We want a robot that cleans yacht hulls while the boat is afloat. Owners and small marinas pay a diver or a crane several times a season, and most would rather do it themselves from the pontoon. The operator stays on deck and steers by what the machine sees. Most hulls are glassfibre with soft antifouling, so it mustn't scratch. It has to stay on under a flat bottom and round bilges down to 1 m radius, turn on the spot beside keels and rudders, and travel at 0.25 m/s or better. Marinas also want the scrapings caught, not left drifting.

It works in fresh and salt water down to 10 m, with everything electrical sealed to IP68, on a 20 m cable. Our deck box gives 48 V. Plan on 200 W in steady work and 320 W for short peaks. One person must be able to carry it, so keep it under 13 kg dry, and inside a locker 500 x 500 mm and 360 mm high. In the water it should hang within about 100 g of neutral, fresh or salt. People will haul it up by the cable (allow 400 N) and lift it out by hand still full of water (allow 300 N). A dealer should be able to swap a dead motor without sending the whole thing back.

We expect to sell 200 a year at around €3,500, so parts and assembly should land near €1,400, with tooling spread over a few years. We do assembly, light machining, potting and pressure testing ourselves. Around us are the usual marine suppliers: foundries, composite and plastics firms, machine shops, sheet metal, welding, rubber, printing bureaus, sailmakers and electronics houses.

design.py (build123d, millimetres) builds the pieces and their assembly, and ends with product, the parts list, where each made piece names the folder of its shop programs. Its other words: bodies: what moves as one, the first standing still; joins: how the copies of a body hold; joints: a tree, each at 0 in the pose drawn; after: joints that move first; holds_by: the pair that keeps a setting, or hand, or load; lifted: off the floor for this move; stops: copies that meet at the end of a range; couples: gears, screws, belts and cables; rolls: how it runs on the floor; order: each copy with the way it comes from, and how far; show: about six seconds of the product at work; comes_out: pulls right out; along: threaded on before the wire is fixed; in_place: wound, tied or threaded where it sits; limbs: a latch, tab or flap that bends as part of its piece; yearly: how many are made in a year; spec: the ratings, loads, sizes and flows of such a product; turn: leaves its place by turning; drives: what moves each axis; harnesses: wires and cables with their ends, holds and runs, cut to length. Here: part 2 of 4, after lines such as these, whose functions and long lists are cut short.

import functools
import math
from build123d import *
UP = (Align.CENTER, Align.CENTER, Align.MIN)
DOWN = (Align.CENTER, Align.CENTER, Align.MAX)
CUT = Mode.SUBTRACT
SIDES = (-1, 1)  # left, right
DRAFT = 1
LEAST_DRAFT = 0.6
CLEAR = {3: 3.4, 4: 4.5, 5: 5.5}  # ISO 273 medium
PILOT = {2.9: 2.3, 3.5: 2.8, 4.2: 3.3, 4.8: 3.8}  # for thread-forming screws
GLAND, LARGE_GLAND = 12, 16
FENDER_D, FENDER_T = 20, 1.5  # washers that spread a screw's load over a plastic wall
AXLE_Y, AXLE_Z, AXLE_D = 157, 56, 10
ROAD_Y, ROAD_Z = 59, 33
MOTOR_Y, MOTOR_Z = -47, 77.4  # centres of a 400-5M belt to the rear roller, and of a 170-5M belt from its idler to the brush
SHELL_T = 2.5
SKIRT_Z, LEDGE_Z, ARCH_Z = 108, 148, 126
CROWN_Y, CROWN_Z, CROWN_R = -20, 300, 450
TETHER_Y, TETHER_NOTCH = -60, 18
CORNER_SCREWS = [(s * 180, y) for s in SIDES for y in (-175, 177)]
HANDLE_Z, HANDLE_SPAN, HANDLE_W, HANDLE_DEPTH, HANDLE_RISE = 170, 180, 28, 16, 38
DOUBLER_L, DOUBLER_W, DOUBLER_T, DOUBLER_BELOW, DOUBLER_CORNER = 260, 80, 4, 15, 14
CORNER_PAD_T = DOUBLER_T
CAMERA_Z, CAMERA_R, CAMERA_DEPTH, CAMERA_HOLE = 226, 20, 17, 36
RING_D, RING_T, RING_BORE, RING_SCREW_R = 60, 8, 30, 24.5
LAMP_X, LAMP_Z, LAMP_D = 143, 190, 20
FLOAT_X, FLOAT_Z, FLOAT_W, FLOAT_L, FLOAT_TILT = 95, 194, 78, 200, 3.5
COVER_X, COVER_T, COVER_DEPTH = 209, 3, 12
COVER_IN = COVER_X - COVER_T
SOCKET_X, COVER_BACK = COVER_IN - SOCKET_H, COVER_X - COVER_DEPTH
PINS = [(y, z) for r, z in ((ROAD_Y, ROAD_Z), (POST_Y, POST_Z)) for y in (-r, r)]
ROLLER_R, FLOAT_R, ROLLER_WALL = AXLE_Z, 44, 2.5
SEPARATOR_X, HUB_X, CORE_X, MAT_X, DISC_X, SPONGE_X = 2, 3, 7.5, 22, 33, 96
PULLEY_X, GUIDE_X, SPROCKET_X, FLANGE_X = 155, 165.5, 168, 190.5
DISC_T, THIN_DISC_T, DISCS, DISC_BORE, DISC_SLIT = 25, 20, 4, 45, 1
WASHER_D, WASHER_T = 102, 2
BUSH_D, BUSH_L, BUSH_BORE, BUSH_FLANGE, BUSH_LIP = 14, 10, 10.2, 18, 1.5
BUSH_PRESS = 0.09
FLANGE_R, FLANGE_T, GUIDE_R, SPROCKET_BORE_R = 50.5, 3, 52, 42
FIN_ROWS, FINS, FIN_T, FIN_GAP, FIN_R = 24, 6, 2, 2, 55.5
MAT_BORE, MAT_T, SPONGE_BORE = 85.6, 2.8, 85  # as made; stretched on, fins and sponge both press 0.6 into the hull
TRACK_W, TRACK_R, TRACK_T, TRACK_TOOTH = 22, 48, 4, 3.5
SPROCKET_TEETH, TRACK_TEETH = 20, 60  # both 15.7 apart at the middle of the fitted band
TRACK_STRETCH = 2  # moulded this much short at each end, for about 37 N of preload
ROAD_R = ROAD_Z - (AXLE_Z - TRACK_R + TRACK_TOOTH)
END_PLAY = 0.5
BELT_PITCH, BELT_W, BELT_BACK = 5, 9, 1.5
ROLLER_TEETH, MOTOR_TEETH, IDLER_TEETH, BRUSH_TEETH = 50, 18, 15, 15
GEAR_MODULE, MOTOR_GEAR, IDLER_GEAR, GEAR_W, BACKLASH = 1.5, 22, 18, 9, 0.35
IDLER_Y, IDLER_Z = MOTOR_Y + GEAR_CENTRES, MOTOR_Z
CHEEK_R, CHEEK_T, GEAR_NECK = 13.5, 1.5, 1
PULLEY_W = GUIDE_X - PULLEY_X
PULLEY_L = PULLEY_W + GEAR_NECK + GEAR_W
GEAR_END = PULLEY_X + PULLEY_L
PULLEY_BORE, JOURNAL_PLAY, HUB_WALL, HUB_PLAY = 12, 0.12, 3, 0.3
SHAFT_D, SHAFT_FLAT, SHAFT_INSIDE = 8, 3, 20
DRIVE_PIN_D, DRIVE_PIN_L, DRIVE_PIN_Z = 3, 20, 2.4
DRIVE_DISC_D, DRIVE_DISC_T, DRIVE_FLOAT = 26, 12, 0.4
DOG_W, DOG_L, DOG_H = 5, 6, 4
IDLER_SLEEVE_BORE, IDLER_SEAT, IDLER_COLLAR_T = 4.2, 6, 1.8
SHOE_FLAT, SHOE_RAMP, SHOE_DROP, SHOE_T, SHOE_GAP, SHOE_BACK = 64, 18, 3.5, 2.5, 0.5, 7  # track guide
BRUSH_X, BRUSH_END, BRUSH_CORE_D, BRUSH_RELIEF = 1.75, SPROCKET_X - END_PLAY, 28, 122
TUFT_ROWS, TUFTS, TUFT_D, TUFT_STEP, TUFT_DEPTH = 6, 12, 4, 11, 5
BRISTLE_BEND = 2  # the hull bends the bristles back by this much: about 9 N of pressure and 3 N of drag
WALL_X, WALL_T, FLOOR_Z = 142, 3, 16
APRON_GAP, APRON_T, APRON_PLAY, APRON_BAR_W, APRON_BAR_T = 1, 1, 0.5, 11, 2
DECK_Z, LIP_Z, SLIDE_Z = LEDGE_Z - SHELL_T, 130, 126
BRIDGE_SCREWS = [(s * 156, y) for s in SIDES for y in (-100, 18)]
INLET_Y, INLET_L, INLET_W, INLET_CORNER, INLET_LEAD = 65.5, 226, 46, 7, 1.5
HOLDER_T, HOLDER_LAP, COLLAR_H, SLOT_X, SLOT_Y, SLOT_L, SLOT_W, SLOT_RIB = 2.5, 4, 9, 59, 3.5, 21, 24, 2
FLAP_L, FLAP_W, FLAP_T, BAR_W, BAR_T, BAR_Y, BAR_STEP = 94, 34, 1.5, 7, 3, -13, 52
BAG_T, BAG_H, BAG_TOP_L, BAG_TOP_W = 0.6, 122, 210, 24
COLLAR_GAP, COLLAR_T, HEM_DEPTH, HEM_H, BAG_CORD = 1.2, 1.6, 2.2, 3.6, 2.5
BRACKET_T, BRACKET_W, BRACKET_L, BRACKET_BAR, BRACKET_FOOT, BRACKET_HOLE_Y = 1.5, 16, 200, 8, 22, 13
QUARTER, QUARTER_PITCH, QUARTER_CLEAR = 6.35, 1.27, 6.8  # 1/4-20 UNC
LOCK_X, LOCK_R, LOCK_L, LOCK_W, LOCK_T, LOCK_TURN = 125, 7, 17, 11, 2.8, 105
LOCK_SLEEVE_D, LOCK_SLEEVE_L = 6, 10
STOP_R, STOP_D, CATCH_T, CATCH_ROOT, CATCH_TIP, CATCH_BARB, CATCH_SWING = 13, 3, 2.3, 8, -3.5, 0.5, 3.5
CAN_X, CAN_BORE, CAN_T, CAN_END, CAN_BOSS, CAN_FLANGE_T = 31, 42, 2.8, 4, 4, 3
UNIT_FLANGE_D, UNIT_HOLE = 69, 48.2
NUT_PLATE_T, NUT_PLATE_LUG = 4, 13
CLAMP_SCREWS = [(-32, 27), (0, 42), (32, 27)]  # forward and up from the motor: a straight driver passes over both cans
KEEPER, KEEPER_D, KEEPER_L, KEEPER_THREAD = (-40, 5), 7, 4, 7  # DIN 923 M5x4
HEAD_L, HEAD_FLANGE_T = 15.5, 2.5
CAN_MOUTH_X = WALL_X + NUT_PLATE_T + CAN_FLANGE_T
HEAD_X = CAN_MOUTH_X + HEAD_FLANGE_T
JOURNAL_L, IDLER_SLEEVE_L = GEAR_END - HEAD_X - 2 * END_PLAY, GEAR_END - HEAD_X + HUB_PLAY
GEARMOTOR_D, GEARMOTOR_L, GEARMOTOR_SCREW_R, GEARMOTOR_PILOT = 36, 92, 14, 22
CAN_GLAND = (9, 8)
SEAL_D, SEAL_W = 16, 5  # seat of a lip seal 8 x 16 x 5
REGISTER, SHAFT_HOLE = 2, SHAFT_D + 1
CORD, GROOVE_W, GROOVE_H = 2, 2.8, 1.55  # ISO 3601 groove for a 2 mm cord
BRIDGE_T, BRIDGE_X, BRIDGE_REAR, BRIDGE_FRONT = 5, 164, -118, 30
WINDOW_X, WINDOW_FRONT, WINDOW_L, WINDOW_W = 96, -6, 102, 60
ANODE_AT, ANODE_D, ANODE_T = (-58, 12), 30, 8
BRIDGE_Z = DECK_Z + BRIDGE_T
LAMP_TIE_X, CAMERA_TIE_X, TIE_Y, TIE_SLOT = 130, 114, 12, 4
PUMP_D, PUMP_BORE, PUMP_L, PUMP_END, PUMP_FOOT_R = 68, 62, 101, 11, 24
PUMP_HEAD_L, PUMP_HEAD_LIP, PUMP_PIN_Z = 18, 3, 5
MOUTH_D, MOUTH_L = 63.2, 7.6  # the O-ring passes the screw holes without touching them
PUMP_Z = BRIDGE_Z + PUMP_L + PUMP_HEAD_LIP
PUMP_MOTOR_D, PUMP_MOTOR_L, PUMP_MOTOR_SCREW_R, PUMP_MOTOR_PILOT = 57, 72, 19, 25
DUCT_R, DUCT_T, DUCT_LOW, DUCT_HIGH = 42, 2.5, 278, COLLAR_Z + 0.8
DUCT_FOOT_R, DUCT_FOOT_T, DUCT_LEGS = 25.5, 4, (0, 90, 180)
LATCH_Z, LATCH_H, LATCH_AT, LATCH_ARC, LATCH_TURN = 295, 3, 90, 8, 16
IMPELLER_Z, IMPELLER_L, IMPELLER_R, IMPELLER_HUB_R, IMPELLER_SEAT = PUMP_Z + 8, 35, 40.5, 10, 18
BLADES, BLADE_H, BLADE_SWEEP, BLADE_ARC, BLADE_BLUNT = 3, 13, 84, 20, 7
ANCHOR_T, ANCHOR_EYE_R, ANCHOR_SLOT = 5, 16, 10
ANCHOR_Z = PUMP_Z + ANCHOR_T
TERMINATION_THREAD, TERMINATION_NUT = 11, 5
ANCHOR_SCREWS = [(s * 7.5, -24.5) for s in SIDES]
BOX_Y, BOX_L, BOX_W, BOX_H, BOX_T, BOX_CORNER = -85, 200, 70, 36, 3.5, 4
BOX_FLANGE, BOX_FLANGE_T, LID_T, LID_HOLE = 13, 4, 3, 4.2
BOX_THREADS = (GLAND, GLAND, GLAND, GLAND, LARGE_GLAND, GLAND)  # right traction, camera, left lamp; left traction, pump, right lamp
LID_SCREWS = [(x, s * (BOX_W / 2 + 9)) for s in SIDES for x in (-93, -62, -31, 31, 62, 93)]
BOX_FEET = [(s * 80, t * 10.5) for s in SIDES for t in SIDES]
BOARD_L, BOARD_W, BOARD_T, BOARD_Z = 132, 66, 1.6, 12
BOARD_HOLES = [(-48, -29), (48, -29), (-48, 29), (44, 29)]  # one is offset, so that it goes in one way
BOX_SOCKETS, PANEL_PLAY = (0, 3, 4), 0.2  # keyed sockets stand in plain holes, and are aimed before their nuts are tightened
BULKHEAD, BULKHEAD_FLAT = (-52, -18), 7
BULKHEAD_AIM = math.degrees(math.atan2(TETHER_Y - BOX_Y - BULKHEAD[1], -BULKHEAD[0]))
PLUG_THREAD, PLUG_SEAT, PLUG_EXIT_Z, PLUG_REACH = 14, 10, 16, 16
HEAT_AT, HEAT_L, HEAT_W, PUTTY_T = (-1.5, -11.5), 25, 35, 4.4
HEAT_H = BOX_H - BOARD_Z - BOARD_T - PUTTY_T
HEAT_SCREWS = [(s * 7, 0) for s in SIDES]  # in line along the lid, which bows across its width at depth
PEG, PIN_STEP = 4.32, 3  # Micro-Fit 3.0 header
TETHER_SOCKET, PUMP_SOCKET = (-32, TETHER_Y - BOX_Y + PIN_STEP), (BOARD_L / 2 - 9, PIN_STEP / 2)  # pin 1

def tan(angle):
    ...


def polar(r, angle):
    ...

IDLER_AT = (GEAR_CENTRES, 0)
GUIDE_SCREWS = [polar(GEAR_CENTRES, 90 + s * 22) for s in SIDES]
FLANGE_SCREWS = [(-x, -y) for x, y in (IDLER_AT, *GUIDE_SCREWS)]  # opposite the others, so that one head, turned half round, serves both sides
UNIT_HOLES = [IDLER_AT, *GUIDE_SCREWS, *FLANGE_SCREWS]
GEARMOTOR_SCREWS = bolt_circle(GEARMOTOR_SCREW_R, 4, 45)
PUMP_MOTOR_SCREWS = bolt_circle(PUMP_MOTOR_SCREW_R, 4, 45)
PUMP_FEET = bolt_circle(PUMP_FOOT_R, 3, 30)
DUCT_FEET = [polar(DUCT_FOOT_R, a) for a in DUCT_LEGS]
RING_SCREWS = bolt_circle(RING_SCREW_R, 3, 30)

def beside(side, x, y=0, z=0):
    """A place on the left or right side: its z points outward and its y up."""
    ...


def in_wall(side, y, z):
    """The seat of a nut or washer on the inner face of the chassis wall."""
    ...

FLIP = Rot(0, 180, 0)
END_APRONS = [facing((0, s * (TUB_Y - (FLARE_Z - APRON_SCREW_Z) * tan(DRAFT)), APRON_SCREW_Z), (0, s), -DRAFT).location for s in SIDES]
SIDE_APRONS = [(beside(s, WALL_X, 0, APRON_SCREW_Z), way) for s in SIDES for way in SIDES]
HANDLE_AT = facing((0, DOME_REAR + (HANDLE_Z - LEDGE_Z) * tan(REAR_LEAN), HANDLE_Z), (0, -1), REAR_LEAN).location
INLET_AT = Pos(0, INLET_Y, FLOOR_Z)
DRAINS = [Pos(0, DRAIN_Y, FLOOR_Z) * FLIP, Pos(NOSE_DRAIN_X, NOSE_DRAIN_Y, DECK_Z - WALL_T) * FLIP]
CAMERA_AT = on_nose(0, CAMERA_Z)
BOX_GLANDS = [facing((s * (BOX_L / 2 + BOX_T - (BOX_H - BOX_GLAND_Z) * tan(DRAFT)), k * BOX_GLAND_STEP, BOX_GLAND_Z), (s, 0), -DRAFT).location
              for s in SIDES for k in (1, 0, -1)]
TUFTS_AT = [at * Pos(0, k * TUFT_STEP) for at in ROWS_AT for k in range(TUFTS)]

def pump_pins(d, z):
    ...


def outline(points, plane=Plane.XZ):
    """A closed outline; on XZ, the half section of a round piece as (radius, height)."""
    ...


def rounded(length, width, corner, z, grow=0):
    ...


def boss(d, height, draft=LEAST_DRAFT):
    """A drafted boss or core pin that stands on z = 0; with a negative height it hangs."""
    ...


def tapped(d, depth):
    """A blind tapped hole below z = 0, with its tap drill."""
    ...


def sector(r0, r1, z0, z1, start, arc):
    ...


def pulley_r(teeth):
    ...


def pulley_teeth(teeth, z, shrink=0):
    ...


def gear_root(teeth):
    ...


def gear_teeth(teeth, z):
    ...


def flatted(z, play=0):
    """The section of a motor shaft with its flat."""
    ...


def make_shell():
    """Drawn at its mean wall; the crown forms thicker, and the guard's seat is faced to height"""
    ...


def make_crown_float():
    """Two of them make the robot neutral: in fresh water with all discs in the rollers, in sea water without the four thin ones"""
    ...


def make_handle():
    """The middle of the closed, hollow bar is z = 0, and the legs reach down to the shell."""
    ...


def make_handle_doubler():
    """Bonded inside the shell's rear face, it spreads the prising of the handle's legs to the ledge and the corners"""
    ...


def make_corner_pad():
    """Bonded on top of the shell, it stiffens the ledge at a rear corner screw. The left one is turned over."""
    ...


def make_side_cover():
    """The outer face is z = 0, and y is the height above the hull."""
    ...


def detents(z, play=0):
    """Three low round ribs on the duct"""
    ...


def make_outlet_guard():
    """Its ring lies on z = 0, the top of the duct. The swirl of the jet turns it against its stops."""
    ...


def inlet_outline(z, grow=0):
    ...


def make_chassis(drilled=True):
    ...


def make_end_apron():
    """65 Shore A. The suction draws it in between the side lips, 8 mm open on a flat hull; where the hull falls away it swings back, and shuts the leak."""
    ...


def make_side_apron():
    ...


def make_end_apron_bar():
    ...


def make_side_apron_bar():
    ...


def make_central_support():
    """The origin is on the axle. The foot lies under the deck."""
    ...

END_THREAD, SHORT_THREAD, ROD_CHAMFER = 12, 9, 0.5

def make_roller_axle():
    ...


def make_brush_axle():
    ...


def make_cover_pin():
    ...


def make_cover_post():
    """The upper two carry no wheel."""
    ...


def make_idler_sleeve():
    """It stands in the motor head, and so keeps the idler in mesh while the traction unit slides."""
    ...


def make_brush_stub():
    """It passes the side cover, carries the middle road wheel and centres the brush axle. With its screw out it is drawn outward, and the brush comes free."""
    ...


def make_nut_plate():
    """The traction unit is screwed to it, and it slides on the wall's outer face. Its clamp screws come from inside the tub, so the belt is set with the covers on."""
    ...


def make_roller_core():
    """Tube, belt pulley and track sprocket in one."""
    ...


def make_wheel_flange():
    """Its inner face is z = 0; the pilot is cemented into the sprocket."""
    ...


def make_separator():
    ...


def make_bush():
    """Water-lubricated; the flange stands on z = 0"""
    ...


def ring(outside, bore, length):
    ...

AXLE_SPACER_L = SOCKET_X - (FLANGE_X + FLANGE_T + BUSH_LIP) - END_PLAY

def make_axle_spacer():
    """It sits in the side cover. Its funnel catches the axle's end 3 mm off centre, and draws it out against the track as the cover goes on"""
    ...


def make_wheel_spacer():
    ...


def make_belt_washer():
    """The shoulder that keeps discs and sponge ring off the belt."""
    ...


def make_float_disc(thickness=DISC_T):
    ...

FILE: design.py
def make_thin_float_disc():
    return make_float_disc(THIN_DISC_T)


def make_sponge_ring():
    return ring(2 * ROLLER_R, SPONGE_BORE, PULLEY_X - WASHER_T - SPONGE_X)


def make_brush_mat():
    length = SPONGE_X - MAT_X
    step = (length + FIN_GAP) / FINS
    with BuildPart() as part:
        Cylinder(MAT_BORE / 2 + MAT_T, length, align=UP)
        with BuildSketch(*[Plane.XY.offset(k * step) for k in range(FINS)]):
            with PolarLocations(0, FIN_ROWS):
                Polygon((FLOAT_R, -FIN_T * 0.6), (FIN_R, -FIN_T * 0.35), (FIN_R, FIN_T * 0.35), (FLOAT_R, FIN_T * 0.6), align=None)
        extrude(amount=step - FIN_GAP)
        Hole(MAT_BORE / 2)
    return part.part


def make_track():
    end, middle = AXLE_Y - TRACK_STRETCH, TRACK_R + TRACK_T / 2
    quarter = math.pi * middle / 2
    step = 4 * (end + quarter) / TRACK_TEETH
    run = [Pos(end - max(abs(k) * step - quarter, 0), 0) * Rot(0, 0, 90 * max(-1, min(k * step / quarter, 1)))
           for k in range(-TRACK_TEETH // 4, TRACK_TEETH // 4)]
    with BuildPart() as part:
        with BuildSketch():
            SlotCenterToCenter(2 * end, 2 * (TRACK_R + TRACK_T))
            SlotCenterToCenter(2 * end, 2 * TRACK_R, mode=CUT)
            flank = [(TRACK_R - TRACK_TOOTH, 1.9), (middle, 3.8), (ROLLER_R - 0.05, 2.3)]  # tooth inside, lug outside
            with Locations([Rot(0, 0, turn) * at for turn in (0, 180) for at in run]):
                Polygon(*[(r, -w) for r, w in flank], *reversed(flank), align=None)
        extrude(amount=TRACK_W)
    return part.part


def make_road_wheel():
    """Its web lies about z = 0."""
    w, end, bore, hub, t = TRACK_W / 2, COVER_BACK - END_PLAY - SPROCKET_X - TRACK_W / 2, AXLE_D / 2 + 0.12, 8, 3
    with BuildPart() as part:
        revolve(outline([(bore, 0), (bore + 0.11, -w), (hub, -w), (hub + 0.2, -t / 2), (ROAD_R - t - 0.2, -t / 2), (ROAD_R - t, -w), (ROAD_R - 0.12, -w),
                         (ROAD_R, 0), (ROAD_R - 0.12, w), (ROAD_R - t, w), (ROAD_R - t - 0.2, t / 2), (hub + 0.2, t / 2), (hub - 0.1, end),
                         (bore + 0.2, end)]), Axis.Z)
    return part.part


# Transmission and central brush

def geared_pulley(teeth, gear, bore):
    """The pulley stands on z = 0, and its hub reaches down to the motor head. A plain neck keeps the belt off the gear's teeth."""
    with BuildPart() as part:
        Cylinder(bore / 2 + HUB_WALL, PULLEY_X - HEAD_X - HUB_PLAY, align=DOWN)
        extrude(pulley_teeth(teeth, 0), PULLEY_W)
        with Locations((0, 0, PULLEY_W)):
            Cylinder(gear_root(gear) - 0.1, GEAR_NECK, align=UP)
        extrude(gear_teeth(gear, PULLEY_W + GEAR_NECK), GEAR_W)
        Hole(bore / 2)
        chamfer(part.faces().sort_by(Axis.Z)[0].inner_wires().edges(), ROD_CHAMFER)
    return part.part


def make_motor_pulley():
    """It runs in water on the motor head's journal, which takes the pull of belt and gear. Two dogs take the torque from the drive disc."""
    with BuildPart() as part:
        add(geared_pulley(MOTOR_TEETH, MOTOR_GEAR, PULLEY_BORE))
        with Locations((0, 0, PULLEY_L)), PolarLocations((DRIVE_DISC_D - DOG_L) / 2, 2):
            Box(DOG_L, DOG_W, DOG_H, align=UP)
        chamfer(part.edges().group_by(Axis.Z)[-1], ROD_CHAMFER)
    return part.part


def make_drive_disc():
    """An Oldham coupling: it floats one way on the shaft's cross pin and the other way on the pulley's dogs, so the gearmotor gives torque only."""
    with BuildPart() as part:
        add(ring(DRIVE_DISC_D, SHAFT_D + 2 * DRIVE_FLOAT, DRIVE_DISC_T))
        Box(DRIVE_DISC_D + 1, DOG_W + 0.2, DOG_H + END_PLAY, align=UP, mode=CUT)
        Box(DRIVE_PIN_D + 0.2, DRIVE_PIN_L + 2 * DRIVE_FLOAT, 2 * DRIVE_PIN_Z, align=UP, mode=CUT)
    return part.part


def make_idler_pulley():
    with BuildPart() as part:
        add(geared_pulley(IDLER_TEETH, IDLER_GEAR, SHAFT_D + 0.3))
        with Locations((0, 0, -CHEEK_T)):
            add(ring(2 * CHEEK_R, SHAFT_D + HUB_WALL, CHEEK_T))
    return part.part


def make_track_guide():
    """A shoe between the track's upper run and both gears. Its back lies on the motor head, z = 0, and a lip rests on the head's rim."""
    top = AXLE_Z + TRACK_R - TRACK_TOOTH - SHOE_GAP - MOTOR_Z
    rim, flat, end = UNIT_FLANGE_D / 2 + 0.1, SHOE_FLAT / 2, SHOE_FLAT / 2 + SHOE_RAMP
    face = [(-end, top - SHOE_DROP), (-flat, top), (flat, top), (end, top - SHOE_DROP)]
    with BuildPart() as part:
        Cylinder(rim + SHOE_T, SHOE_BACK, align=UP)
        with Locations((0, 0, -HEAD_FLANGE_T)):
            add(ring(2 * (rim + SHOE_T), 2 * rim, HEAD_FLANGE_T))
        split(bisect_by=Plane.XZ.offset(SHOE_T - top), keep=Keep.BOTTOM)
        with Locations((0, top - SHOE_T / 2)):
            Box(SHOE_FLAT, SHOE_T, SPROCKET_X - HEAD_X, align=UP)
        with BuildSketch(Plane.XY.offset(GUIDE_X + GEAR_NECK - HEAD_X)) as shoe:
            Polygon(*[(x, y - SHOE_T) for x, y in face], *reversed(face), align=None)
            fillet([v for v in shoe.vertices() if abs(v.X) > flat + 1], 1.1)
        extrude(amount=FLANGE_X - GUIDE_X - GEAR_NECK)
        chamfer(part.edges().group_by(Axis.Z)[-1], 0.6)
        with Locations(GUIDE_SCREWS):
            Hole(CLEAR[4] / 2)
    return part.part


def belt(teeth, other_teeth, centres):
    """The back of a toothed belt, from a pulley on the origin to one along x; no teeth"""
    lean = math.degrees(math.asin((pulley_r(teeth) - pulley_r(other_teeth)) / centres))
    with BuildPart() as part:
        for grow, mode in ((BELT_BACK, Mode.ADD), (0, CUT)):
            with BuildSketch():
                with BuildLine():
                    a = CenterArc((0, 0), pulley_r(teeth) + grow, 90 - lean, 180 + 2 * lean)
                    b = CenterArc((centres, 0), pulley_r(other_teeth) + grow, lean - 90, 180 - 2 * lean)
                    Line(a @ 1, b @ 0)
                    Line(b @ 1, a @ 0)
                make_face()
            extrude(amount=BELT_W / 2, both=True, mode=mode)
    return part.part


def belt_place(side, start, end):
    return beside(side, (PULLEY_X + GUIDE_X) / 2, *start) * Rot(0, 0, math.degrees(math.atan2(end[1] - start[1], side * (end[0] - start[0]))))


DRIVE_BELT = ((MOTOR_Y, MOTOR_Z), (-AXLE_Y, AXLE_Z))
BRUSH_BELT = ((IDLER_Y, IDLER_Z), (0, ROAD_Z))


def make_drive_belt():
    return belt(MOTOR_TEETH, ROLLER_TEETH, math.dist(*DRIVE_BELT))


def make_brush_belt():
    return belt(IDLER_TEETH, BRUSH_TEETH, math.dist(*BRUSH_BELT))


def make_brush_core():
    with BuildPart() as part:
        Cylinder(BRUSH_CORE_D / 2, PULLEY_X - BRUSH_X, align=UP)
        extrude(pulley_teeth(BRUSH_TEETH, PULLEY_X - BRUSH_X), BRUSH_END - PULLEY_X)
        Hole(BUSH_BORE / 2)
        Hole((AXLE_D + 1) / 2, BRUSH_RELIEF)
        Hole(BUSH_D / 2, BUSH_L + 1)
        with Locations(TUFTS_AT):
            add(tuft_hole(), mode=CUT)
    return part.part


def tuft_hole():
    r = TUFT_D / 2
    with BuildPart() as part:
        revolve(outline([(0, 0), (r, 0), (r, -TUFT_DEPTH), (0, -TUFT_DEPTH - r / tan(59))]), Axis.Z)
    return part.part


def make_bristle_tuft():
    r, tip = (TUFT_D + BUSH_PRESS) / 2, ROAD_Z + BRISTLE_BEND - BRUSH_CORE_D / 2
    with BuildPart() as part:
        revolve(outline([(0, -TUFT_DEPTH), (r, -TUFT_DEPTH), (r, 0), (3.5, tip), (0, tip)]), Axis.Z)
    return part.part


# Sealed motor units

CAN_L = CAN_MOUTH_X - CAN_X
SPIGOT_D, CAN_SEAL_BORE = CAN_BORE - 0.5, CAN_BORE - 0.15


def make_motor_can():
    """Its mouth is z = 0."""
    r, lean = CAN_BORE / 2, tan(LEAST_DRAFT)
    with BuildPart() as part:
        revolve(outline([(0, CAN_END - CAN_L), (r - (CAN_L - CAN_END) * lean, CAN_END - CAN_L), (r, -1.5), (r + 0.6, 0), (UNIT_FLANGE_D / 2, 0),
                         (UNIT_FLANGE_D / 2 - CAN_FLANGE_T * lean, -CAN_FLANGE_T), (r + CAN_T, -CAN_FLANGE_T), (r + CAN_T - CAN_L * lean, -CAN_L), (0, -CAN_L)]), Axis.Z)
        fillet(part.faces().sort_by(Axis.Z)[0].edges(), 1.5)
        with Locations(UNIT_HOLES):
            Hole(CLEAR[4] / 2)
        with Locations((*CAN_GLAND, -CAN_L)):
            add(boss(GLAND + 5.4, -CAN_BOSS))
            Hole(GLAND / 2, CAN_END + CAN_BOSS)
    return part.part


def head(d, lip, spigot, bore, length, pilot, collar=None):
    """A motor head, outer face on z = 0: flange, spigot with O-ring groove, and the motor's register."""
    with BuildPart() as part:
        Cylinder(d / 2, lip, align=DOWN)
        Cylinder(spigot / 2, length, align=DOWN)
        chamfer(part.edges().group_by(Axis.Z)[-1] + part.faces().sort_by(Axis.Z)[0].outer_wire().edges(), ROD_CHAMFER)
        if collar:
            with Locations((0, 0, -lip - collar[1])):
                add(ring(collar[0], spigot - 2, collar[1]))
        with Locations((0, 0, -length)):
            Hole(pilot / 2, REGISTER)
        with Locations((0, 0, 2 - length)):
            add(ring(d, bore - 2 * GROOVE_H, GROOVE_W), mode=CUT)
    return part.part


def seal_seat():
    """The room for two lip seals below z = 0, with its lead-in."""
    r = SEAL_D / 2
    with BuildPart() as part:
        revolve(outline([(0, 0), (r + ROD_CHAMFER, 0), (r, -ROD_CHAMFER), (r, -2 * SEAL_W), (0, -2 * SEAL_W)]), Axis.Z)
    return part.part


MOTOR_HEAD = (UNIT_FLANGE_D, HEAD_FLANGE_T, SPIGOT_D, CAN_SEAL_BORE, HEAD_L, GEARMOTOR_PILOT)
PUMP_HEAD = (PUMP_D, PUMP_HEAD_LIP, PUMP_BORE - 0.2, PUMP_BORE, PUMP_HEAD_L, PUMP_MOTOR_PILOT, (MOUTH_D - 0.2, MOUTH_L - 0.3))


def make_motor_head():
    """Its hard anodised journal carries the motor pulley. The seals go in from the motor's side, and the motor's pilot backs them."""
    with BuildPart() as part:
        add(head(*MOTOR_HEAD))
        Cylinder((PULLEY_BORE - JOURNAL_PLAY) / 2, JOURNAL_L, align=UP)
        chamfer(part.edges().sort_by(Axis.Z)[-1], ROD_CHAMFER)
        Hole(SHAFT_HOLE / 2)
        with Locations(Pos(0, 0, REGISTER - HEAD_L) * FLIP):
            add(seal_seat(), mode=CUT)
        with Locations(UNIT_HOLES):
            Hole(CLEAR[4] / 2)
        with Locations(IDLER_AT):
            Hole(IDLER_SEAT / 2)
        with Locations(GEARMOTOR_SCREWS):
            Hole(CLEAR[3] / 2)
    return part.part


PIN_THREAD, FOOT_THREAD = 6.6, 7.3


def make_pump_head():
    with BuildPart() as part:
        add(head(*PUMP_HEAD))
        Hole(SHAFT_HOLE / 2)
        add(seal_seat(), mode=CUT)
        with Locations(PUMP_MOTOR_SCREWS):
            Hole(CLEAR[4] / 2)
        with Locations(DUCT_FEET + ANCHOR_SCREWS):
            add(tapped(4, SHORT_THREAD), mode=CUT)
        with Locations(pump_pins(MOUTH_D - 0.2, -PUMP_HEAD_LIP - PUMP_PIN_Z)):
            add(tapped(3, PIN_THREAD), mode=CUT)
    return part.part


def make_pump_can():
    r = PUMP_BORE / 2
    with BuildPart() as part:
        revolve(outline([(0, 0), (PUMP_D / 2 - ROD_CHAMFER, 0), (PUMP_D / 2, ROD_CHAMFER), (PUMP_D / 2, PUMP_L), (MOUTH_D / 2, PUMP_L),
                         (MOUTH_D / 2, PUMP_L - MOUTH_L), (r, PUMP_L - MOUTH_L - 1.5), (r, PUMP_END), (0, PUMP_END)]), Axis.Z)
        Hole(GLAND / 2)
        with Locations([Pos(p) * FLIP for p in PUMP_FEET]):
            add(tapped(4, FOOT_THREAD), mode=CUT)
        with Locations(pump_pins(PUMP_D, PUMP_L - PUMP_PIN_Z)):
            CounterSinkHole(CLEAR[3] / 2, 3.4, 5, 90)  # ISO 10642 M3
    return part.part


def motor_case(steps, pilot, screws, thread):
    """A motor under its mounting face; steps: diameter and length of each section."""
    with BuildPart() as part:
        Cylinder(pilot / 2 - 0.03, 1.8, align=UP)
        z = 0
        for d, length in steps:
            with Locations((0, 0, z)):
                Cylinder(d / 2, length, align=DOWN)
            z -= length
        Hole(SHAFT_D / 2 + 0.02, SHAFT_INSIDE)
        with Locations(screws):
            Cylinder(thread / 2, 8, align=DOWN, mode=CUT)
    return part.part


GEARMOTOR_X, SHAFT_END_X = HEAD_X - HEAD_L, GEAR_END + DRIVE_DISC_T + END_PLAY
GEARMOTOR_SHAFT, GEARMOTOR_THREAD = SHAFT_END_X - GEARMOTOR_X, 8
CARRIER_D, CARRIER_T = 20, 4  # the last planet carrier, which keeps the shaft in its gearbox
PUMP_SHAFT = (IMPELLER_Z - PUMP_Z + PUMP_HEAD_L, IMPELLER_SEAT - 0.1)


def make_gearmotor():
    with BuildPart() as part:
        add(motor_case([(GEARMOTOR_D, 33), (GEARMOTOR_D - 0.4, 50), (GEARMOTOR_D - 2, GEARMOTOR_L - 83)], GEARMOTOR_PILOT, GEARMOTOR_SCREWS, 3))
        with Locations((0, 0, -SHAFT_INSIDE)):
            Cylinder(CARRIER_D / 2 + 0.2, CARRIER_T + 0.1, align=UP, mode=CUT)
    return part.part


def make_gearmotor_shaft():
    with BuildPart() as part:
        with Locations((0, 0, GEARMOTOR_SHAFT)):
            Cylinder(SHAFT_D / 2, GEARMOTOR_SHAFT + SHAFT_INSIDE, align=DOWN)
            chamfer(part.edges().sort_by(Axis.Z)[-1], ROD_CHAMFER)
            Hole(2, GEARMOTOR_THREAD)
        with Locations((0, 0, -SHAFT_INSIDE)):
            Cylinder(CARRIER_D / 2, CARRIER_T, align=UP)
        with Locations(Pos(0, 0, GEAR_END + DRIVE_PIN_Z - GEARMOTOR_X) * Rot(90, 0, 0)):
            Hole(DRIVE_PIN_D / 2 + 0.02)
    return part.part


def make_drive_pin():
    with BuildPart() as part:  # ISO 2338
        Cylinder(DRIVE_PIN_D / 2, DRIVE_PIN_L, align=UP)
        chamfer(part.edges().filter_by(GeomType.CIRCLE), 0.3)
    return part.part


def make_pump_motor():
    return motor_case([(PUMP_MOTOR_D, 10), (PUMP_MOTOR_D - 1, PUMP_MOTOR_L - 28), (PUMP_MOTOR_D, 18)], PUMP_MOTOR_PILOT, PUMP_MOTOR_SCREWS, 4)


def make_pump_shaft():
    shoulder, flat = PUMP_SHAFT
    with BuildPart() as part:
        with Locations((0, 0, shoulder)):
            Cylinder(SHAFT_D / 2, shoulder + SHAFT_INSIDE, align=DOWN)
        extrude(flatted(shoulder), flat)
        with Locations((0, 0, shoulder + flat)):
            Hole(2, END_THREAD)
    return part.part


def make_shaft_seal():
    r = SHAFT_D / 2
    with BuildPart() as part:
        revolve(outline([(r + 0.5, 0), (SEAL_D / 2 + 0.1, 0), (SEAL_D / 2 + 0.1, SEAL_W), (SEAL_D / 2 - 1, SEAL_W), (SEAL_D / 2 - 1, 1.2), (r + 1.5, 1.2),
                         (r + 1.3, SEAL_W - 0.5), (r + 0.4, SEAL_W - 0.5), (r - 0.15, SEAL_W - 1.3)]), Axis.Z)
    return part.part


def o_ring(bore):
    """A 2 mm cord, as it lies in the groove inside that bore."""
    with BuildPart() as part:
        Torus((bore - GROOVE_H) / 2, CORD / 2)
    return part.part


def make_impeller():
    """Three blades of 48 mm pitch from edge to edge. Clockwise from above at 2,800 rpm, they lift 27 m3/h against 5.75 kPa and take 0.29 N m; the seals take 0.05 more."""
    with BuildSketch() as root:
        with BuildLine():
            tip = CenterArc((0, 0), IMPELLER_R, 0, BLADE_ARC)
            Polyline(tip @ 1, polar(IMPELLER_HUB_R - 2, BLADE_ARC + 6), polar(IMPELLER_HUB_R - 2, -6), tip @ 0)
        make_face()
    with BuildPart() as blade:
        add(Solid.extrude_linear_with_rotation(root.sketch.face(), (0, 0, 0), (0, 0, BLADE_H), BLADE_SWEEP))
        add(sector(1, DUCT_R, -1, BLADE_H + 1, BLADE_BLUNT, BLADE_SWEEP + BLADE_ARC - 2 * BLADE_BLUNT), mode=Mode.INTERSECT)
    with BuildPart() as part:
        Cylinder(IMPELLER_HUB_R, IMPELLER_L, align=UP)
        chamfer(part.edges().filter_by(GeomType.CIRCLE), 1.5)
        with Locations((0, 0, IMPELLER_L - BLADE_H - 5)), PolarLocations(0, BLADES, 10):
            add(blade.part)
        extrude(flatted(0, 0.08), IMPELLER_SEAT, mode=CUT)
        with Locations((0, 0, IMPELLER_L)):
            Hole(5.5, IMPELLER_L - IMPELLER_SEAT)
    return part.part


def make_outlet_duct():
    """Its feet stand on z = 0, the top of the tether anchor."""
    r, low, high, latch = DUCT_R + DUCT_T, DUCT_LOW - ANCHOR_Z, DUCT_HIGH - ANCHOR_Z, LATCH_Z - ANCHOR_Z
    with BuildPart() as leg:
        extrude(outline([(DUCT_FOOT_R - 5, 0), (PUMP_D / 2, 0), (r + 2, low - 2), (r + 2, low + 1), (DUCT_R + 1.5, low + 1), (DUCT_FOOT_R + 5, DUCT_FOOT_T),
                         (DUCT_FOOT_R - 5, DUCT_FOOT_T)]), 5, both=True)
    with BuildPart() as part:
        revolve(outline([(DUCT_R, high), (DUCT_R, low + 3), (DUCT_R + 2, low), (r + 2.5, low), (r + 2.5, low + 1.5), (r, low + 5), (r, high - 0.5),
                         (r - 0.5, high)]), Axis.Z)
        with Locations([Rot(0, 0, a) for a in DUCT_LEGS]):
            add(leg.part)
        with Locations(DUCT_FEET):
            Hole(CLEAR[4] / 2)
        with PolarLocations(0, 3):
            add(sector(r - 1, r + DUCT_T, latch, latch + LATCH_H, LATCH_AT, LATCH_ARC))
        extrude(detents(latch - 4), LATCH_H + 5)
    return part.part


def make_tether_anchor():
    """It covers the whole pump head, so that a haul doesn't prise its screws. The tether enters the eye sideways, through the slot."""
    lean = math.degrees(math.asin((PUMP_D / 2 - ANCHOR_EYE_R) / TETHER_Y))
    (x0, y0), (x1, y1) = polar(PUMP_D / 2, lean), polar(ANCHOR_EYE_R, lean)
    with BuildPart() as part:
        with BuildSketch():
            Circle(PUMP_D / 2)
            Polygon((x0, y0), (-x0, y0), (-x1, TETHER_Y + y1), (x1, TETHER_Y + y1), align=None)
            with Locations((0, TETHER_Y)):
                Circle(ANCHOR_EYE_R)
                Circle(LARGE_GLAND / 2 + 0.25, mode=CUT)
                Rectangle(ANCHOR_SLOT, 2 * ANCHOR_EYE_R, align=(Align.CENTER, Align.MAX), mode=CUT)
            Circle(SEAL_D / 2 + 1, mode=CUT)
            with Locations(PUMP_MOTOR_SCREWS):
                Circle(4.5, mode=CUT)
        extrude(amount=ANCHOR_T)
        with Locations(ANCHOR_SCREWS + DUCT_FEET):
            Hole(CLEAR[4] / 2)
    return part.part


def make_bridge():
    """It carries pump and capsule across the tub; water and leads pass its windows."""
    with BuildPart() as part:
        with BuildSketch():
            with Locations((0, (BRIDGE_FRONT + BRIDGE_REAR) / 2)):
                RectangleRounded(2 * BRIDGE_X, BRIDGE_FRONT - BRIDGE_REAR, 8)
            Circle(PUMP_D / 2 + 2)
            with Locations([(s * WINDOW_X, WINDOW_FRONT - WINDOW_W / 2) for s in SIDES]):
                RectangleRounded(WINDOW_L, WINDOW_W, 10, mode=CUT)
            Circle(9.5, mode=CUT)
            with Locations(*PUMP_FEET, ANODE_AT):
                Circle(CLEAR[4] / 2, mode=CUT)
            with Locations([(x, BOX_Y + y) for x, y in BOX_FEET]):
                Circle(LID_HOLE / 2, mode=CUT)
            with Locations(BRIDGE_SCREWS):
                Circle(CLEAR[5] / 2, mode=CUT)
            with Locations([(x + s * TIE_SLOT, TIE_Y) for x in (-LAMP_TIE_X, -CAMERA_TIE_X, LAMP_TIE_X) for s in SIDES]):
                SlotOverall(2 * TIE_SLOT, TIE_SLOT, rotation=90, mode=CUT)
        extrude(amount=BRIDGE_T)
    return part.part


# Board capsule

def box_outline(z, grow):
    return rounded(BOX_L, BOX_W, BOX_CORNER, z, grow)


GROOVE_IN = 1.4


def make_capsule(tapped_ends=True):
    with BuildPart() as part:
        extrude(box_outline(BOX_H, BOX_T), -BOX_H, taper=DRAFT)
        extrude(box_outline(BOX_H, BOX_FLANGE), -BOX_FLANGE_T, taper=DRAFT)
        extrude(box_outline(BOX_H, GROOVE_IN + GROOVE_W), -GROOVE_H, mode=CUT)
        extrude(box_outline(BOX_H, GROOVE_IN), -GROOVE_H)
        extrude(box_outline(BOX_H, 0), BOX_T - BOX_H, taper=DRAFT, mode=CUT)
        with Locations([(x, y, BOX_H) for x, y in LID_SCREWS]):
            add(boss(7.5, -13))
            add(boss(PILOT[3.5], -13), mode=CUT)
        with Locations([(x, y, BOX_T) for x, y in BOARD_HOLES]):
            add(boss(6.5, BOARD_Z - BOX_T))
        with Locations([(x, y, BOARD_Z) for x, y in BOARD_HOLES]):
            add(boss(PILOT[2.9], BOX_T - BOARD_Z), mode=CUT)
        with Locations(BOX_FEET):
            add(boss(8, 12.5))
            add(boss(PILOT[3.5], 10), mode=CUT)
        if tapped_ends:
            for k, (at, d) in enumerate(zip(BOX_GLANDS, BOX_THREADS)):
                with Locations(at):
                    Hole((d + PANEL_PLAY * (k in BOX_SOCKETS)) / 2, BOX_T + 1)
    return part.part


def bulkhead_section(play=0):
    """The tether socket's M16 thread with its flat."""
    with BuildSketch() as sketch:
        Circle((LARGE_GLAND + play) / 2)
        with Locations((BULKHEAD_FLAT + (LARGE_GLAND + play) / 2, 0)):
            Rectangle(LARGE_GLAND, LARGE_GLAND, mode=CUT)
    return sketch.sketch


def make_capsule_lid():
    """Its plain D-hole aims the tether socket's key, and so the plug, at the termination."""
    with BuildPart() as part:
        extrude(box_outline(0, BOX_FLANGE + 1), LID_T)
        with Locations(LID_SCREWS):
            Hole(LID_HOLE / 2)
        with Locations(HEAT_AT), Locations(HEAT_SCREWS):
            Hole(CLEAR[3] / 2)
        extrude(Pos(BULKHEAD) * Rot(0, 0, BULKHEAD_AIM) * bulkhead_section(PANEL_PLAY), LID_T, mode=CUT)
    return part.part


def cord_loop(sketch, d):
    path = sketch.wire()
    with BuildPart() as part:
        with BuildSketch(Plane(path @ 0, z_dir=path % 0)):
            Circle(d / 2)
        sweep(path=path)
    return part.part


def make_capsule_seal():
    return cord_loop(box_outline(0, GROOVE_IN + GROOVE_W / 2), CORD)


def make_thermal_putty():
    """It beds the converter, its diode and the copper round them against the heat block."""
    with BuildPart() as part:
        extrude(rounded(HEAT_L, HEAT_W, 3, 0), PUTTY_T)
    return part.part


def make_heat_block():
    """Screwed under the lid on thermal paste, it leads the board's 6 W to the sea: about 2 K/W with the putty."""
    with BuildPart() as part:
        Box(HEAT_L, HEAT_W, HEAT_H, align=UP)
        with Locations([(x, y, HEAT_H) for x, y in HEAT_SCREWS]):
            add(tapped(3, SHORT_THREAD), mode=CUT)
    return part.part


def make_robot_board():
    with BuildPart() as part:
        Box(BOARD_L, BOARD_W, BOARD_T, align=UP)
        with Locations(BOARD_HOLES):
            Hole(1.6)
        with Locations([(x + PEG, y - k * PIN_STEP / 2) for (x, y), k in ((TETHER_SOCKET, 2), (PUMP_SOCKET, 1))]):
            Hole(1.5)
    return part.part

# Filter holder

def make_filter_holder():
    """The top of its plate is z = 0, against the chassis floor."""
    with BuildPart() as part:
        extrude(inlet_outline(HEM_H, -COLLAR_GAP), COLLAR_H - HEM_H)  # the bead over the groove for the bag's cord
        chamfer(part.edges().group_by(Axis.Z)[-1], 2)
        extrude(inlet_outline(0, -COLLAR_GAP - HEM_DEPTH), HEM_H)
        extrude(inlet_outline(0, -COLLAR_GAP - HEM_DEPTH - COLLAR_T), COLLAR_H, mode=CUT)
        extrude(inlet_outline(0, HOLDER_LAP), -HOLDER_T)
        with BuildSketch():
            with Locations([(s * SLOT_X, SLOT_Y) for s in SIDES]), GridLocations(SLOT_L + SLOT_RIB, 1, 4, 1):
                RectangleRounded(SLOT_L, SLOT_W, 1.5)  # the ribs carry the shut flaps
        extrude(amount=-HOLDER_T, mode=CUT)
        fillet(part.faces().sort_by(Axis.Z)[0].edges(), 0.9)  # eases the water in, and the locks on
        with BuildSketch():
            with Locations([(s * SLOT_X, 0) for s in SIDES]), Locations(BAR_SCREWS):
                Circle(CLEAR[3] / 2)
            with Locations((0, BRACKET_HOLE_Y / 2)):
                Circle(QUARTER_CLEAR / 2)
        extrude(amount=-HOLDER_T, mode=CUT)
        with Locations([(s * (LOCK_X - STOP_R), 0, -HOLDER_T) for s in SIDES]):
            Cylinder(STOP_D / 2, LOCK_T, align=DOWN)  # stops of the locks
    return part.part


BAR_SCREWS = [(s * BAR_STEP / 2, BAR_Y) for s in SIDES]


def make_valve_flap():
    with BuildPart() as part:
        extrude(rounded(FLAP_L, FLAP_W, 2, 0), FLAP_T)
        with Locations(BAR_SCREWS):
            Hole(CLEAR[3] / 2)
    return part.part


def make_valve_bar():
    with BuildPart() as part:
        extrude(rounded(FLAP_L, BAR_W, 1, 0), BAR_T)
        with GridLocations(BAR_STEP, 1, 2, 1):
            Hole(1.5)
    return part.part


BRACKET_H = BAG_H - BAG_T


def bracket_tee():
    half = [(BRACKET_W / 2, 0), (BRACKET_W / 2, BRACKET_H - BRACKET_BAR - 4), (BRACKET_W / 2 + 4, BRACKET_H - BRACKET_BAR),
            (BRACKET_L / 2 - 2, BRACKET_H - BRACKET_BAR), (BRACKET_L / 2, BRACKET_H - BRACKET_BAR + 2), (BRACKET_L / 2, BRACKET_H - 2), (BRACKET_L / 2 - 2, BRACKET_H)]
    return [*half, *[(-x, z) for x, z in reversed(half)]]


def make_bag_bracket():
    """A T that holds the bag up; its stem stands on the origin."""
    t = BRACKET_T
    with BuildPart() as part:
        with BuildSketch(Plane.YZ) as angle:
            Polygon((0, 0), (BRACKET_FOOT, 0), (BRACKET_FOOT, t), (t, t), (t, BRACKET_H), (0, BRACKET_H), align=None)
            fillet(angle.vertices().sort_by_distance((t, t))[0], t)
            fillet(angle.vertices().sort_by_distance((0, 0))[0], 2 * t)
        extrude(amount=BRACKET_L / 2, both=True)
        extrude(outline(bracket_tee()), BRACKET_FOOT, both=True, mode=Mode.INTERSECT)
        with Locations((0, BRACKET_HOLE_Y)):
            Hole(QUARTER_CLEAR / 2)
    return part.part


def make_filter_bag():
    """Its neck is drawn into the holder's groove, under the bead."""
    with BuildPart() as part:
        for t, mode in ((0, Mode.ADD), (BAG_T, CUT)):
            grow, shoulder = BAG_T - COLLAR_GAP - t, HEM_H - BAG_T + t
            extrude(inlet_outline(0, grow - HEM_DEPTH), shoulder, mode=mode)
            extrude(inlet_outline(shoulder, grow), COLLAR_H - shoulder, mode=mode)
            loft([inlet_outline(COLLAR_H, grow), rounded(BAG_TOP_L, BAG_TOP_W, INLET_CORNER, BAG_H - t, -t)], mode=mode)
    return part.part


def make_bag_cord():
    """Tied round the bag's neck, it can't pass between bead and chassis floor; no knot"""
    return cord_loop(inlet_outline((HEM_H - BAG_T) / 2, BAG_T + BAG_CORD / 2 - COLLAR_GAP - HEM_DEPTH - 0.1), BAG_CORD)


def make_filter_lock():
    """Shut, its arm lies against the holder's stop, and the barb of its catch has clicked past it."""
    inner = LOCK_L - CATCH_T
    with BuildPart() as part:
        Cylinder(LOCK_R, HOLDER_T + LOCK_T, align=DOWN)
        with BuildSketch(Plane.XY.offset(-HOLDER_T)) as arm:
            Polygon((0, CATCH_TIP), (STOP_R - STOP_D, CATCH_TIP), (STOP_R - STOP_D, STOP_D / 2), (inner - 1.2, STOP_D / 2), (inner - 1.2, CATCH_ROOT),
                    (inner, CATCH_ROOT), (inner, CATCH_TIP), (LOCK_L, CATCH_TIP), (LOCK_L, LOCK_W), (0, LOCK_W), align=None)
            fillet(arm.vertices().group_by(Axis.Y)[-1], 3)
            with Locations((STOP_R + STOP_D / 2 + 1 - CATCH_BARB, -1.7)):
                Circle(1)
        extrude(amount=-LOCK_T)
        with Locations((LOCK_R, LOCK_R, -HOLDER_T - LOCK_T)):
            Box(11, 2.5, 2.5, align=DOWN)  # finger rib
        Hole(LOCK_SLEEVE_D / 2 + 0.15)
    return part.part


# Camera and lamps

RING_FACE = CAMERA_DEPTH - SHELL_T


def ball_ring(hole):
    """A ring with a ball seat about the origin."""
    with BuildPart() as part:
        with Locations((0, 0, RING_FACE)):
            Cylinder(RING_D / 2, RING_T, align=DOWN)
        Sphere(CAMERA_R, mode=CUT)
        Hole(RING_BORE / 2)
        with Locations(RING_SCREWS):
            Hole(hole / 2)
    return part.part


def make_camera_seat():
    return ball_ring(CLEAR[4])


def make_camera_ring():
    return ball_ring(4)


CAMERA_SOCKET, LAMP_L = 27, 30


def make_camera():
    with BuildPart() as part:
        Sphere(CAMERA_R)
        split(bisect_by=Plane.XY.offset(CAMERA_DEPTH), keep=Keep.BOTTOM)
        with Locations((0, 0, CAMERA_DEPTH)):
            Hole(7, 1)  # window
        Cylinder(5, CAMERA_SOCKET, align=DOWN)  # M8 socket
    return part.part


def make_lamp():
    with BuildPart() as part:
        revolve(outline([(0, 2), (9, 2), (10, 3), (12.5, 3), (14, 1.5), (14, 0), (LAMP_D / 2, 0), (LAMP_D / 2, 8 - LAMP_L), (5, 8 - LAMP_L), (5, -LAMP_L),
                         (0, -LAMP_L)]), Axis.Z)
    return part.part


# Standard parts

def screw(d, length, head_d, head_h, key=0, slot=0, point=0):
    """A socket cap screw with that key, or else a pan head with a slot or a cross recess; a tapping screw has a point."""
    tip = point or 0.12 * d
    with BuildPart() as part:
        Cylinder(head_d / 2, head_h, align=UP)
        fillet(part.edges().sort_by(Axis.Z)[-1], head_h * (0.1 if key else 0.55))
        revolve(outline([(0, 0), (d / 2, 0), (d / 2, tip - length), (0.1 * d if point else d / 2 - tip, -length), (0, -length)]), Axis.Z)
        with BuildSketch(Plane.XY.offset(head_h)):
            if key:
                RegularPolygon(key / 2, 6, major_radius=False)
            elif slot:
                Rectangle(2 * head_d, slot)
            else:
                Rectangle(d, d / 4)
                Rectangle(d / 4, d)
        extrude(amount=-0.55 * head_h, mode=CUT)
    return part.part


def cap_screw(d, length):
    return screw(d, length, 1.5 * d + 1, d, key=d - 1)  # ISO 4762


def pan_screw(d, length):
    return screw(d, length, *{3: (5.6, 2.4), 4: (8, 3.1), 5: (9.5, 3.7)}[d])  # ISO 7045


def tapping_screw(d, length):
    return screw(d, length, 1.9 * d, 0.83 * d, point=0.8 * d)


def make_shaft_screw():
    with BuildPart() as part:  # DIN 967 M4x8
        add(pan_screw(4, 8))
        Cylinder(5, 1, align=UP)
    return part.part


def countersunk_screw(d, length):
    with BuildPart() as part:  # ISO 10642
        revolve(outline([(0, 0), (1.12 * d, 0), (d / 2, -0.62 * d), (d / 2, 0.1 * d - length), (0.4 * d, -length), (0, -length)]), Axis.Z)
        with BuildSketch():
            RegularPolygon((d + 1) / 4, 6, major_radius=False)
        extrude(amount=-0.4 * d, mode=CUT)
    return part.part


def nut(d, flats, height, collar=0):
    with BuildPart() as part:
        with BuildSketch():
            RegularPolygon(flats / 2, 6, major_radius=False)
        extrude(amount=height)
        if collar:
            Cylinder(flats / 2 - 0.3, height + collar, align=UP)
        Hole(d / 2)
    return part.part


def gland(d, cable):
    """A cable gland with its thread below z = 0."""
    r, top = (d + 4.7) / 2, 13 + 0.75 * d
    with BuildPart() as part:
        add(nut(cable, d + 3, 3.5))
        revolve(outline([(0, -8), (d / 2, -8), (d / 2, 5.5), (r, 5.5), (r, top - 6), (d / 2, top), (0, top)]), Axis.Z)
        Hole(cable / 2)
    return part.part


def panel_socket(d, nose, height):
    """An IEC 61076-2 socket with its mounting thread below z = 0."""
    with BuildPart() as part:
        add(nut(nose - 2, d + 3, 3.5))
        Cylinder(d / 2, 8, align=DOWN)
        Cylinder(nose / 2 + 1.5, height, align=UP)
        with Locations((0, 0, height)):
            Hole(nose / 2, height - 4)
        Cylinder(nose / 3, height - 0.5, align=UP)  # contact carrier
    return part.part


def make_keeper_screw():
    """Its shoulder seats on z = 0, and leaves the wall free to slide under its head."""
    with BuildPart() as part:  # DIN 923
        with Locations((0, 0, KEEPER_L)):
            add(screw(5, KEEPER_L + KEEPER_THREAD, 11, 2.7, slot=1.2))
        Cylinder(KEEPER_D / 2, KEEPER_L, align=UP)
    return part.part


def make_tether_socket():
    """A lock nut draws the O-ring under its flange onto the lid"""
    with BuildPart() as part:
        add(nut(10, LARGE_GLAND + 6, 3.5))
        extrude(bulkhead_section(), -8)
        Cylinder(PLUG_THREAD / 2, PLUG_SEAT, align=UP)
    return part.part


def make_tether_plug():
    """Its origin is the socket's, and the cable leaves along x"""
    with BuildPart() as part:
        revolve(outline([(0, PLUG_SEAT), (PLUG_THREAD / 2, PLUG_SEAT), (PLUG_THREAD / 2, 4.5), (10, 4.5), (10, PLUG_SEAT), (9, PLUG_SEAT),
                         (9, PLUG_EXIT_Z + 6), (7, PLUG_EXIT_Z + 8), (0, PLUG_EXIT_Z + 8)]), Axis.Z)
        with Locations(beside(1, 0, 0, PLUG_EXIT_Z)):
            Cylinder(TETHER_D / 2 + 1.2, PLUG_REACH, align=UP)
    return part.part


def make_tether_termination():
    """The cable maker pots the aramid braid in its sleeve and moulds the bend protector over it."""
    r = LARGE_GLAND / 2
    with BuildPart() as part:
        add(nut(TETHER_D, LARGE_GLAND + 6, 3.5))
        revolve(outline([(0, -TERMINATION_THREAD), (r, -TERMINATION_THREAD), (r, 25), (TETHER_D / 2 + 1.5, HEIGHT - ANCHOR_Z), (0, HEIGHT - ANCHOR_Z)]), Axis.Z)
        Hole(TETHER_D / 2)
    return part.part


# Where the copies stand
HEADING = Rot(0, 0, 180)
HEIGHT = 320
LEAD_D, PUMP_LEAD_D, TETHER_D = 5, 6.2, 9
HALVES = [(s, y) for s in SIDES for y in (-AXLE_Y, AXLE_Y)]  # left rear, left front, right rear, right front
ROLLERS = [beside(s, 0, y, AXLE_Z) for s, y in HALVES]
UNITS = [beside(s, 0, MOTOR_Y, MOTOR_Z) for s in SIDES]
IDLERS = [beside(s, 0, IDLER_Y, IDLER_Z) for s in SIDES]
BRUSHES = [beside(s, 0, 0, ROAD_Z) for s in SIDES]
ROAD_WHEELS = [(s, y) for s in SIDES for y in (-ROAD_Y, 0, ROAD_Y)]
SUPPORTS = [Rot(0, 0, turn) * Pos(0, AXLE_Y, 0) for turn in (180, 0)]
CORNER_SEATS = [Pos(x, y, LEDGE_Z + (CORNER_PAD_T if y < 0 else 0)) for x, y in CORNER_SCREWS]
CORNER_PADS = [at * Pos(0, 0, -CORNER_PAD_T / 2) * turn for at, turn in zip(CORNER_SEATS[::2], (FLIP, Rot()))]
PIN_SEATS = [in_wall(s, y, z) for s in SIDES for y, z in PINS]
PIN_FEET = [beside(s, WALL_X, y, z) for s in SIDES for y, z in PINS]
NUT_PLATES = [beside(1, s * (WALL_X + NUT_PLATE_T / 2), MOTOR_Y, MOTOR_Z) for s in SIDES]
UNIT_SCREWS = [beside(s, HEAD_X, MOTOR_Y + y, MOTOR_Z + z) for s in SIDES for y, z in FLANGE_SCREWS]
CLAMP_SEATS = [in_wall(s, MOTOR_Y + y, MOTOR_Z + z) for s in SIDES for y, z in CLAMP_SCREWS]
KEEPERS = [beside(s, WALL_X, MOTOR_Y + KEEPER[0], MOTOR_Z + KEEPER[1]) * FLIP for s in SIDES]
BOX_AT = Pos(0, BOX_Y, BRIDGE_Z)
VALVES = [*[INLET_AT * Pos(s * SLOT_X, 0) for s in SIDES], *DRAINS]
BRACKET_SCREW_AT = INLET_AT * Pos(0, BRACKET_HOLE_Y / 2)
LOCKS = [INLET_AT * Pos(s * LOCK_X, 0) * Rot(0, 0, 90 + s * 90) for s in SIDES]
BALL_AT = CAMERA_AT * Pos(0, 0, -CAMERA_DEPTH)
# The floats lie forward along the crown's sphere, clear of the leaning rear face
FLOATS_AT = Pos(0, CROWN_Y, CROWN_Z - CROWN_R) * Rot(-FLOAT_TILT, 0, 0) * Pos(0, 0, FLOAT_Z - CROWN_Z + CROWN_R)
SHAFT_ENDS = [*[at * Pos(0, 0, SHAFT_END_X + 1) for at in UNITS], Pos(0, 0, IMPELLER_Z + IMPELLER_SEAT)]
PORTS = [BOX_AT * at for at in BOX_GLANDS]
LEAD_GLANDS = [*[at * Pos(*CAN_GLAND, CAN_X - CAN_BOSS) * FLIP for at in UNITS], PORTS[1], PORTS[2], PORTS[5]]
TRACTION_PORTS, PUMP_PORT, PUMP_GLAND = [PORTS[3], PORTS[0]], PORTS[4], Pos(0, 0, BRIDGE_Z) * FLIP
M8_SOCKET_H, M12_SOCKET_H = 11, 13
BULKHEAD_AT = BOX_AT * Pos(*BULKHEAD, BOX_H + LID_T) * Rot(0, 0, BULKHEAD_AIM)


def copies(piece, places, x=0, y=0, z=0):
    return [HEADING * at * Pos(x, y, z) * piece for at in places]


def pattern(piece, places, points, z=0, turn=Rot()):
    return [HEADING * at * Pos(x, y, z) * turn * piece for at in places for x, y in points]


def side_strips(piece, under, thickness):
    """Four copies on the side walls; those that run the other way are turned over."""
    return copies(piece, [at * Pos(0, 0, under + thickness / 2) * Rot(0, 90 - way * 90, 0) for at, way in SIDE_APRONS], z=-thickness / 2)


if __name__ == "__main__":
    HERE = [Location()]
    bush, m4_nut, m4_washer, m5_washer, lip_seal = make_bush(), nut(4, 7, 3.2, 1.8), ring(9, 4.3, 0.8), ring(10, 5.3, 1), make_shaft_seal()
    fender = ring(FENDER_D, 5.3, FENDER_T)
    assembly = Compound(children=[
        HEADING * make_chassis(),  # Chassis-1
        HEADING * make_shell(),  # Shell-1
        *copies(make_crown_float(), [FLOATS_AT * Rot(0, 0, turn) for turn in (180, 0)], x=FLOAT_X),  # Crown float
        HEADING * HANDLE_AT * Pos(0, 0, HANDLE_RISE) * make_handle(),  # Handle-1
        HEADING * HANDLE_AT * Pos(0, 0, -SHELL_T - DOUBLER_T) * make_handle_doubler(),  # Handle doubler-1
        *copies(make_corner_pad(), CORNER_PADS),  # Corner pad
        *copies(make_side_cover(), [beside(s, COVER_X) for s in SIDES]),  # Side cover
        HEADING * Pos(0, 0, DUCT_HIGH) * make_outlet_guard(),  # Outlet guard-1
        *copies(make_central_support(), SUPPORTS, z=AXLE_Z),  # Central support
        *copies(make_roller_axle(), ROLLERS[2:], z=-COVER_IN),  # Roller axle
        HEADING * BRUSHES[1] * Pos(0, 0, -SPROCKET_X) * make_brush_axle(),  # Brush axle-1
        *copies(make_brush_stub(), BRUSHES, z=SPROCKET_X),  # Brush stub
        *copies(make_cover_pin(), PIN_FEET[:2] + PIN_FEET[4:6], z=FENDER_T),  # Cover pin
        *copies(make_cover_post(), PIN_FEET[2:4] + PIN_FEET[6:], z=FENDER_T),  # Cover post
        *copies(make_end_apron(), END_APRONS),  # End apron
        *copies(make_end_apron_bar(), END_APRONS, z=APRON_T),  # End apron bar
        *side_strips(make_side_apron(), 0, APRON_T),  # Side apron
        *side_strips(make_side_apron_bar(), APRON_T, APRON_BAR_T),  # Side apron bar
        *copies(make_track_guide(), UNITS, z=HEAD_X),  # Track guide
        *copies(make_idler_sleeve(), IDLERS, z=HEAD_X),  # Idler sleeve
        *copies(make_nut_plate(), NUT_PLATES, z=-NUT_PLATE_T / 2),  # Nut plate
        *copies(make_roller_core(), ROLLERS),  # Roller core
        *copies(make_wheel_flange(), ROLLERS, z=FLANGE_X),  # Wheel flange
        *copies(make_separator(), ROLLERS),  # Separator
        *copies(bush, [at * Pos(0, 0, HUB_X) * FLIP for at in ROLLERS]),  # Bush
        *copies(bush, ROLLERS, z=FLANGE_X + FLANGE_T),  # Bush
        *copies(bush, [at * Pos(0, 0, BRUSH_X) * FLIP for at in BRUSHES]),  # Bush
        *copies(make_float_disc(), [at * Pos(0, 0, DISC_X + k * DISC_T) * Rot(0, 0, 90 * k) for at in ROLLERS for k in range(DISCS)]),  # Float disc
        *copies(make_thin_float_disc(), ROLLERS, z=DISC_X + DISCS * DISC_T),  # Thin float disc
        *copies(make_belt_washer(), ROLLERS, z=PULLEY_X - WASHER_T),  # Belt washer
        *copies(make_sponge_ring(), ROLLERS, z=SPONGE_X),  # Sponge ring
        *copies(make_brush_mat(), ROLLERS, z=MAT_X),  # Brush mat
        *copies(make_axle_spacer(), ROLLERS, z=SOCKET_X - AXLE_SPACER_L),  # Axle spacer
        *copies(make_track(), [beside(s, (SPROCKET_X + FLANGE_X - TRACK_W) / 2, 0, AXLE_Z) for s in SIDES]),  # Track
        *copies(make_road_wheel(), [beside(s, SPROCKET_X + TRACK_W / 2, y, ROAD_Z) for s, y in ROAD_WHEELS]),  # Road wheel
        *copies(make_wheel_spacer(), [beside(s, WALL_X + FENDER_T, y, ROAD_Z) for s, y in ROAD_WHEELS if y]),  # Wheel spacer
        *copies(make_motor_pulley(), UNITS, z=PULLEY_X),  # Motor pulley
        *copies(make_drive_disc(), UNITS, z=GEAR_END),  # Drive disc
        *copies(make_drive_pin(), [at * Pos(0, DRIVE_PIN_L / 2, GEAR_END + DRIVE_PIN_Z) * Rot(90, 0, 0) for at in UNITS]),  # Drive pin
        *copies(make_idler_pulley(), [at * Rot(0, 0, 180 / IDLER_GEAR) for at in IDLERS], z=PULLEY_X),  # Idler pulley
        *copies(make_drive_belt(), [belt_place(s, *DRIVE_BELT) for s in SIDES]),  # Drive belt
        *copies(make_brush_belt(), [belt_place(s, *BRUSH_BELT) for s in SIDES]),  # Brush belt
        *copies(make_brush_core(), BRUSHES, z=BRUSH_X),  # Brush core
        *copies(make_bristle_tuft(), [at * Pos(0, 0, BRUSH_X) * hole for at in BRUSHES for hole in TUFTS_AT]),  # Bristle tuft
        *copies(make_motor_can(), UNITS, z=CAN_MOUTH_X),  # Motor can
        *copies(make_motor_head(), [at * Rot(0, 0, 90 - s * 90) for at, s in zip(UNITS, SIDES)], z=HEAD_X),  # Motor head
        *copies(make_gearmotor(), UNITS, z=GEARMOTOR_X),  # Gearmotor
        *copies(make_gearmotor_shaft(), UNITS, z=GEARMOTOR_X),  # Gearmotor shaft
        *copies(o_ring(CAN_SEAL_BORE), UNITS, z=GEARMOTOR_X + 2 + GROOVE_W / 2),  # Motor O-ring
        *copies(lip_seal, [at * Pos(0, 0, k * SEAL_W) for at in UNITS for k in (1, 0)], z=GEARMOTOR_X + REGISTER),  # Shaft seal
        *copies(lip_seal, [Pos(0, 0, -k * SEAL_W) for k in (2, 1)], z=PUMP_Z),  # Shaft seal
        HEADING * Pos(0, 0, DECK_Z) * make_bridge(),  # Bridge-1
        HEADING * Pos(*ANODE_AT, BRIDGE_Z) * ring(ANODE_D, CLEAR[4], ANODE_T),  # Anode-1
        HEADING * Pos(0, 0, BRIDGE_Z) * make_pump_can(),  # Pump can-1
        HEADING * Pos(0, 0, PUMP_Z) * make_pump_head(),  # Pump head-1
        HEADING * Pos(0, 0, PUMP_Z - PUMP_HEAD_L) * make_pump_motor(),  # Pump motor-1
        HEADING * Pos(0, 0, PUMP_Z - PUMP_HEAD_L) * make_pump_shaft(),  # Pump motor shaft-1
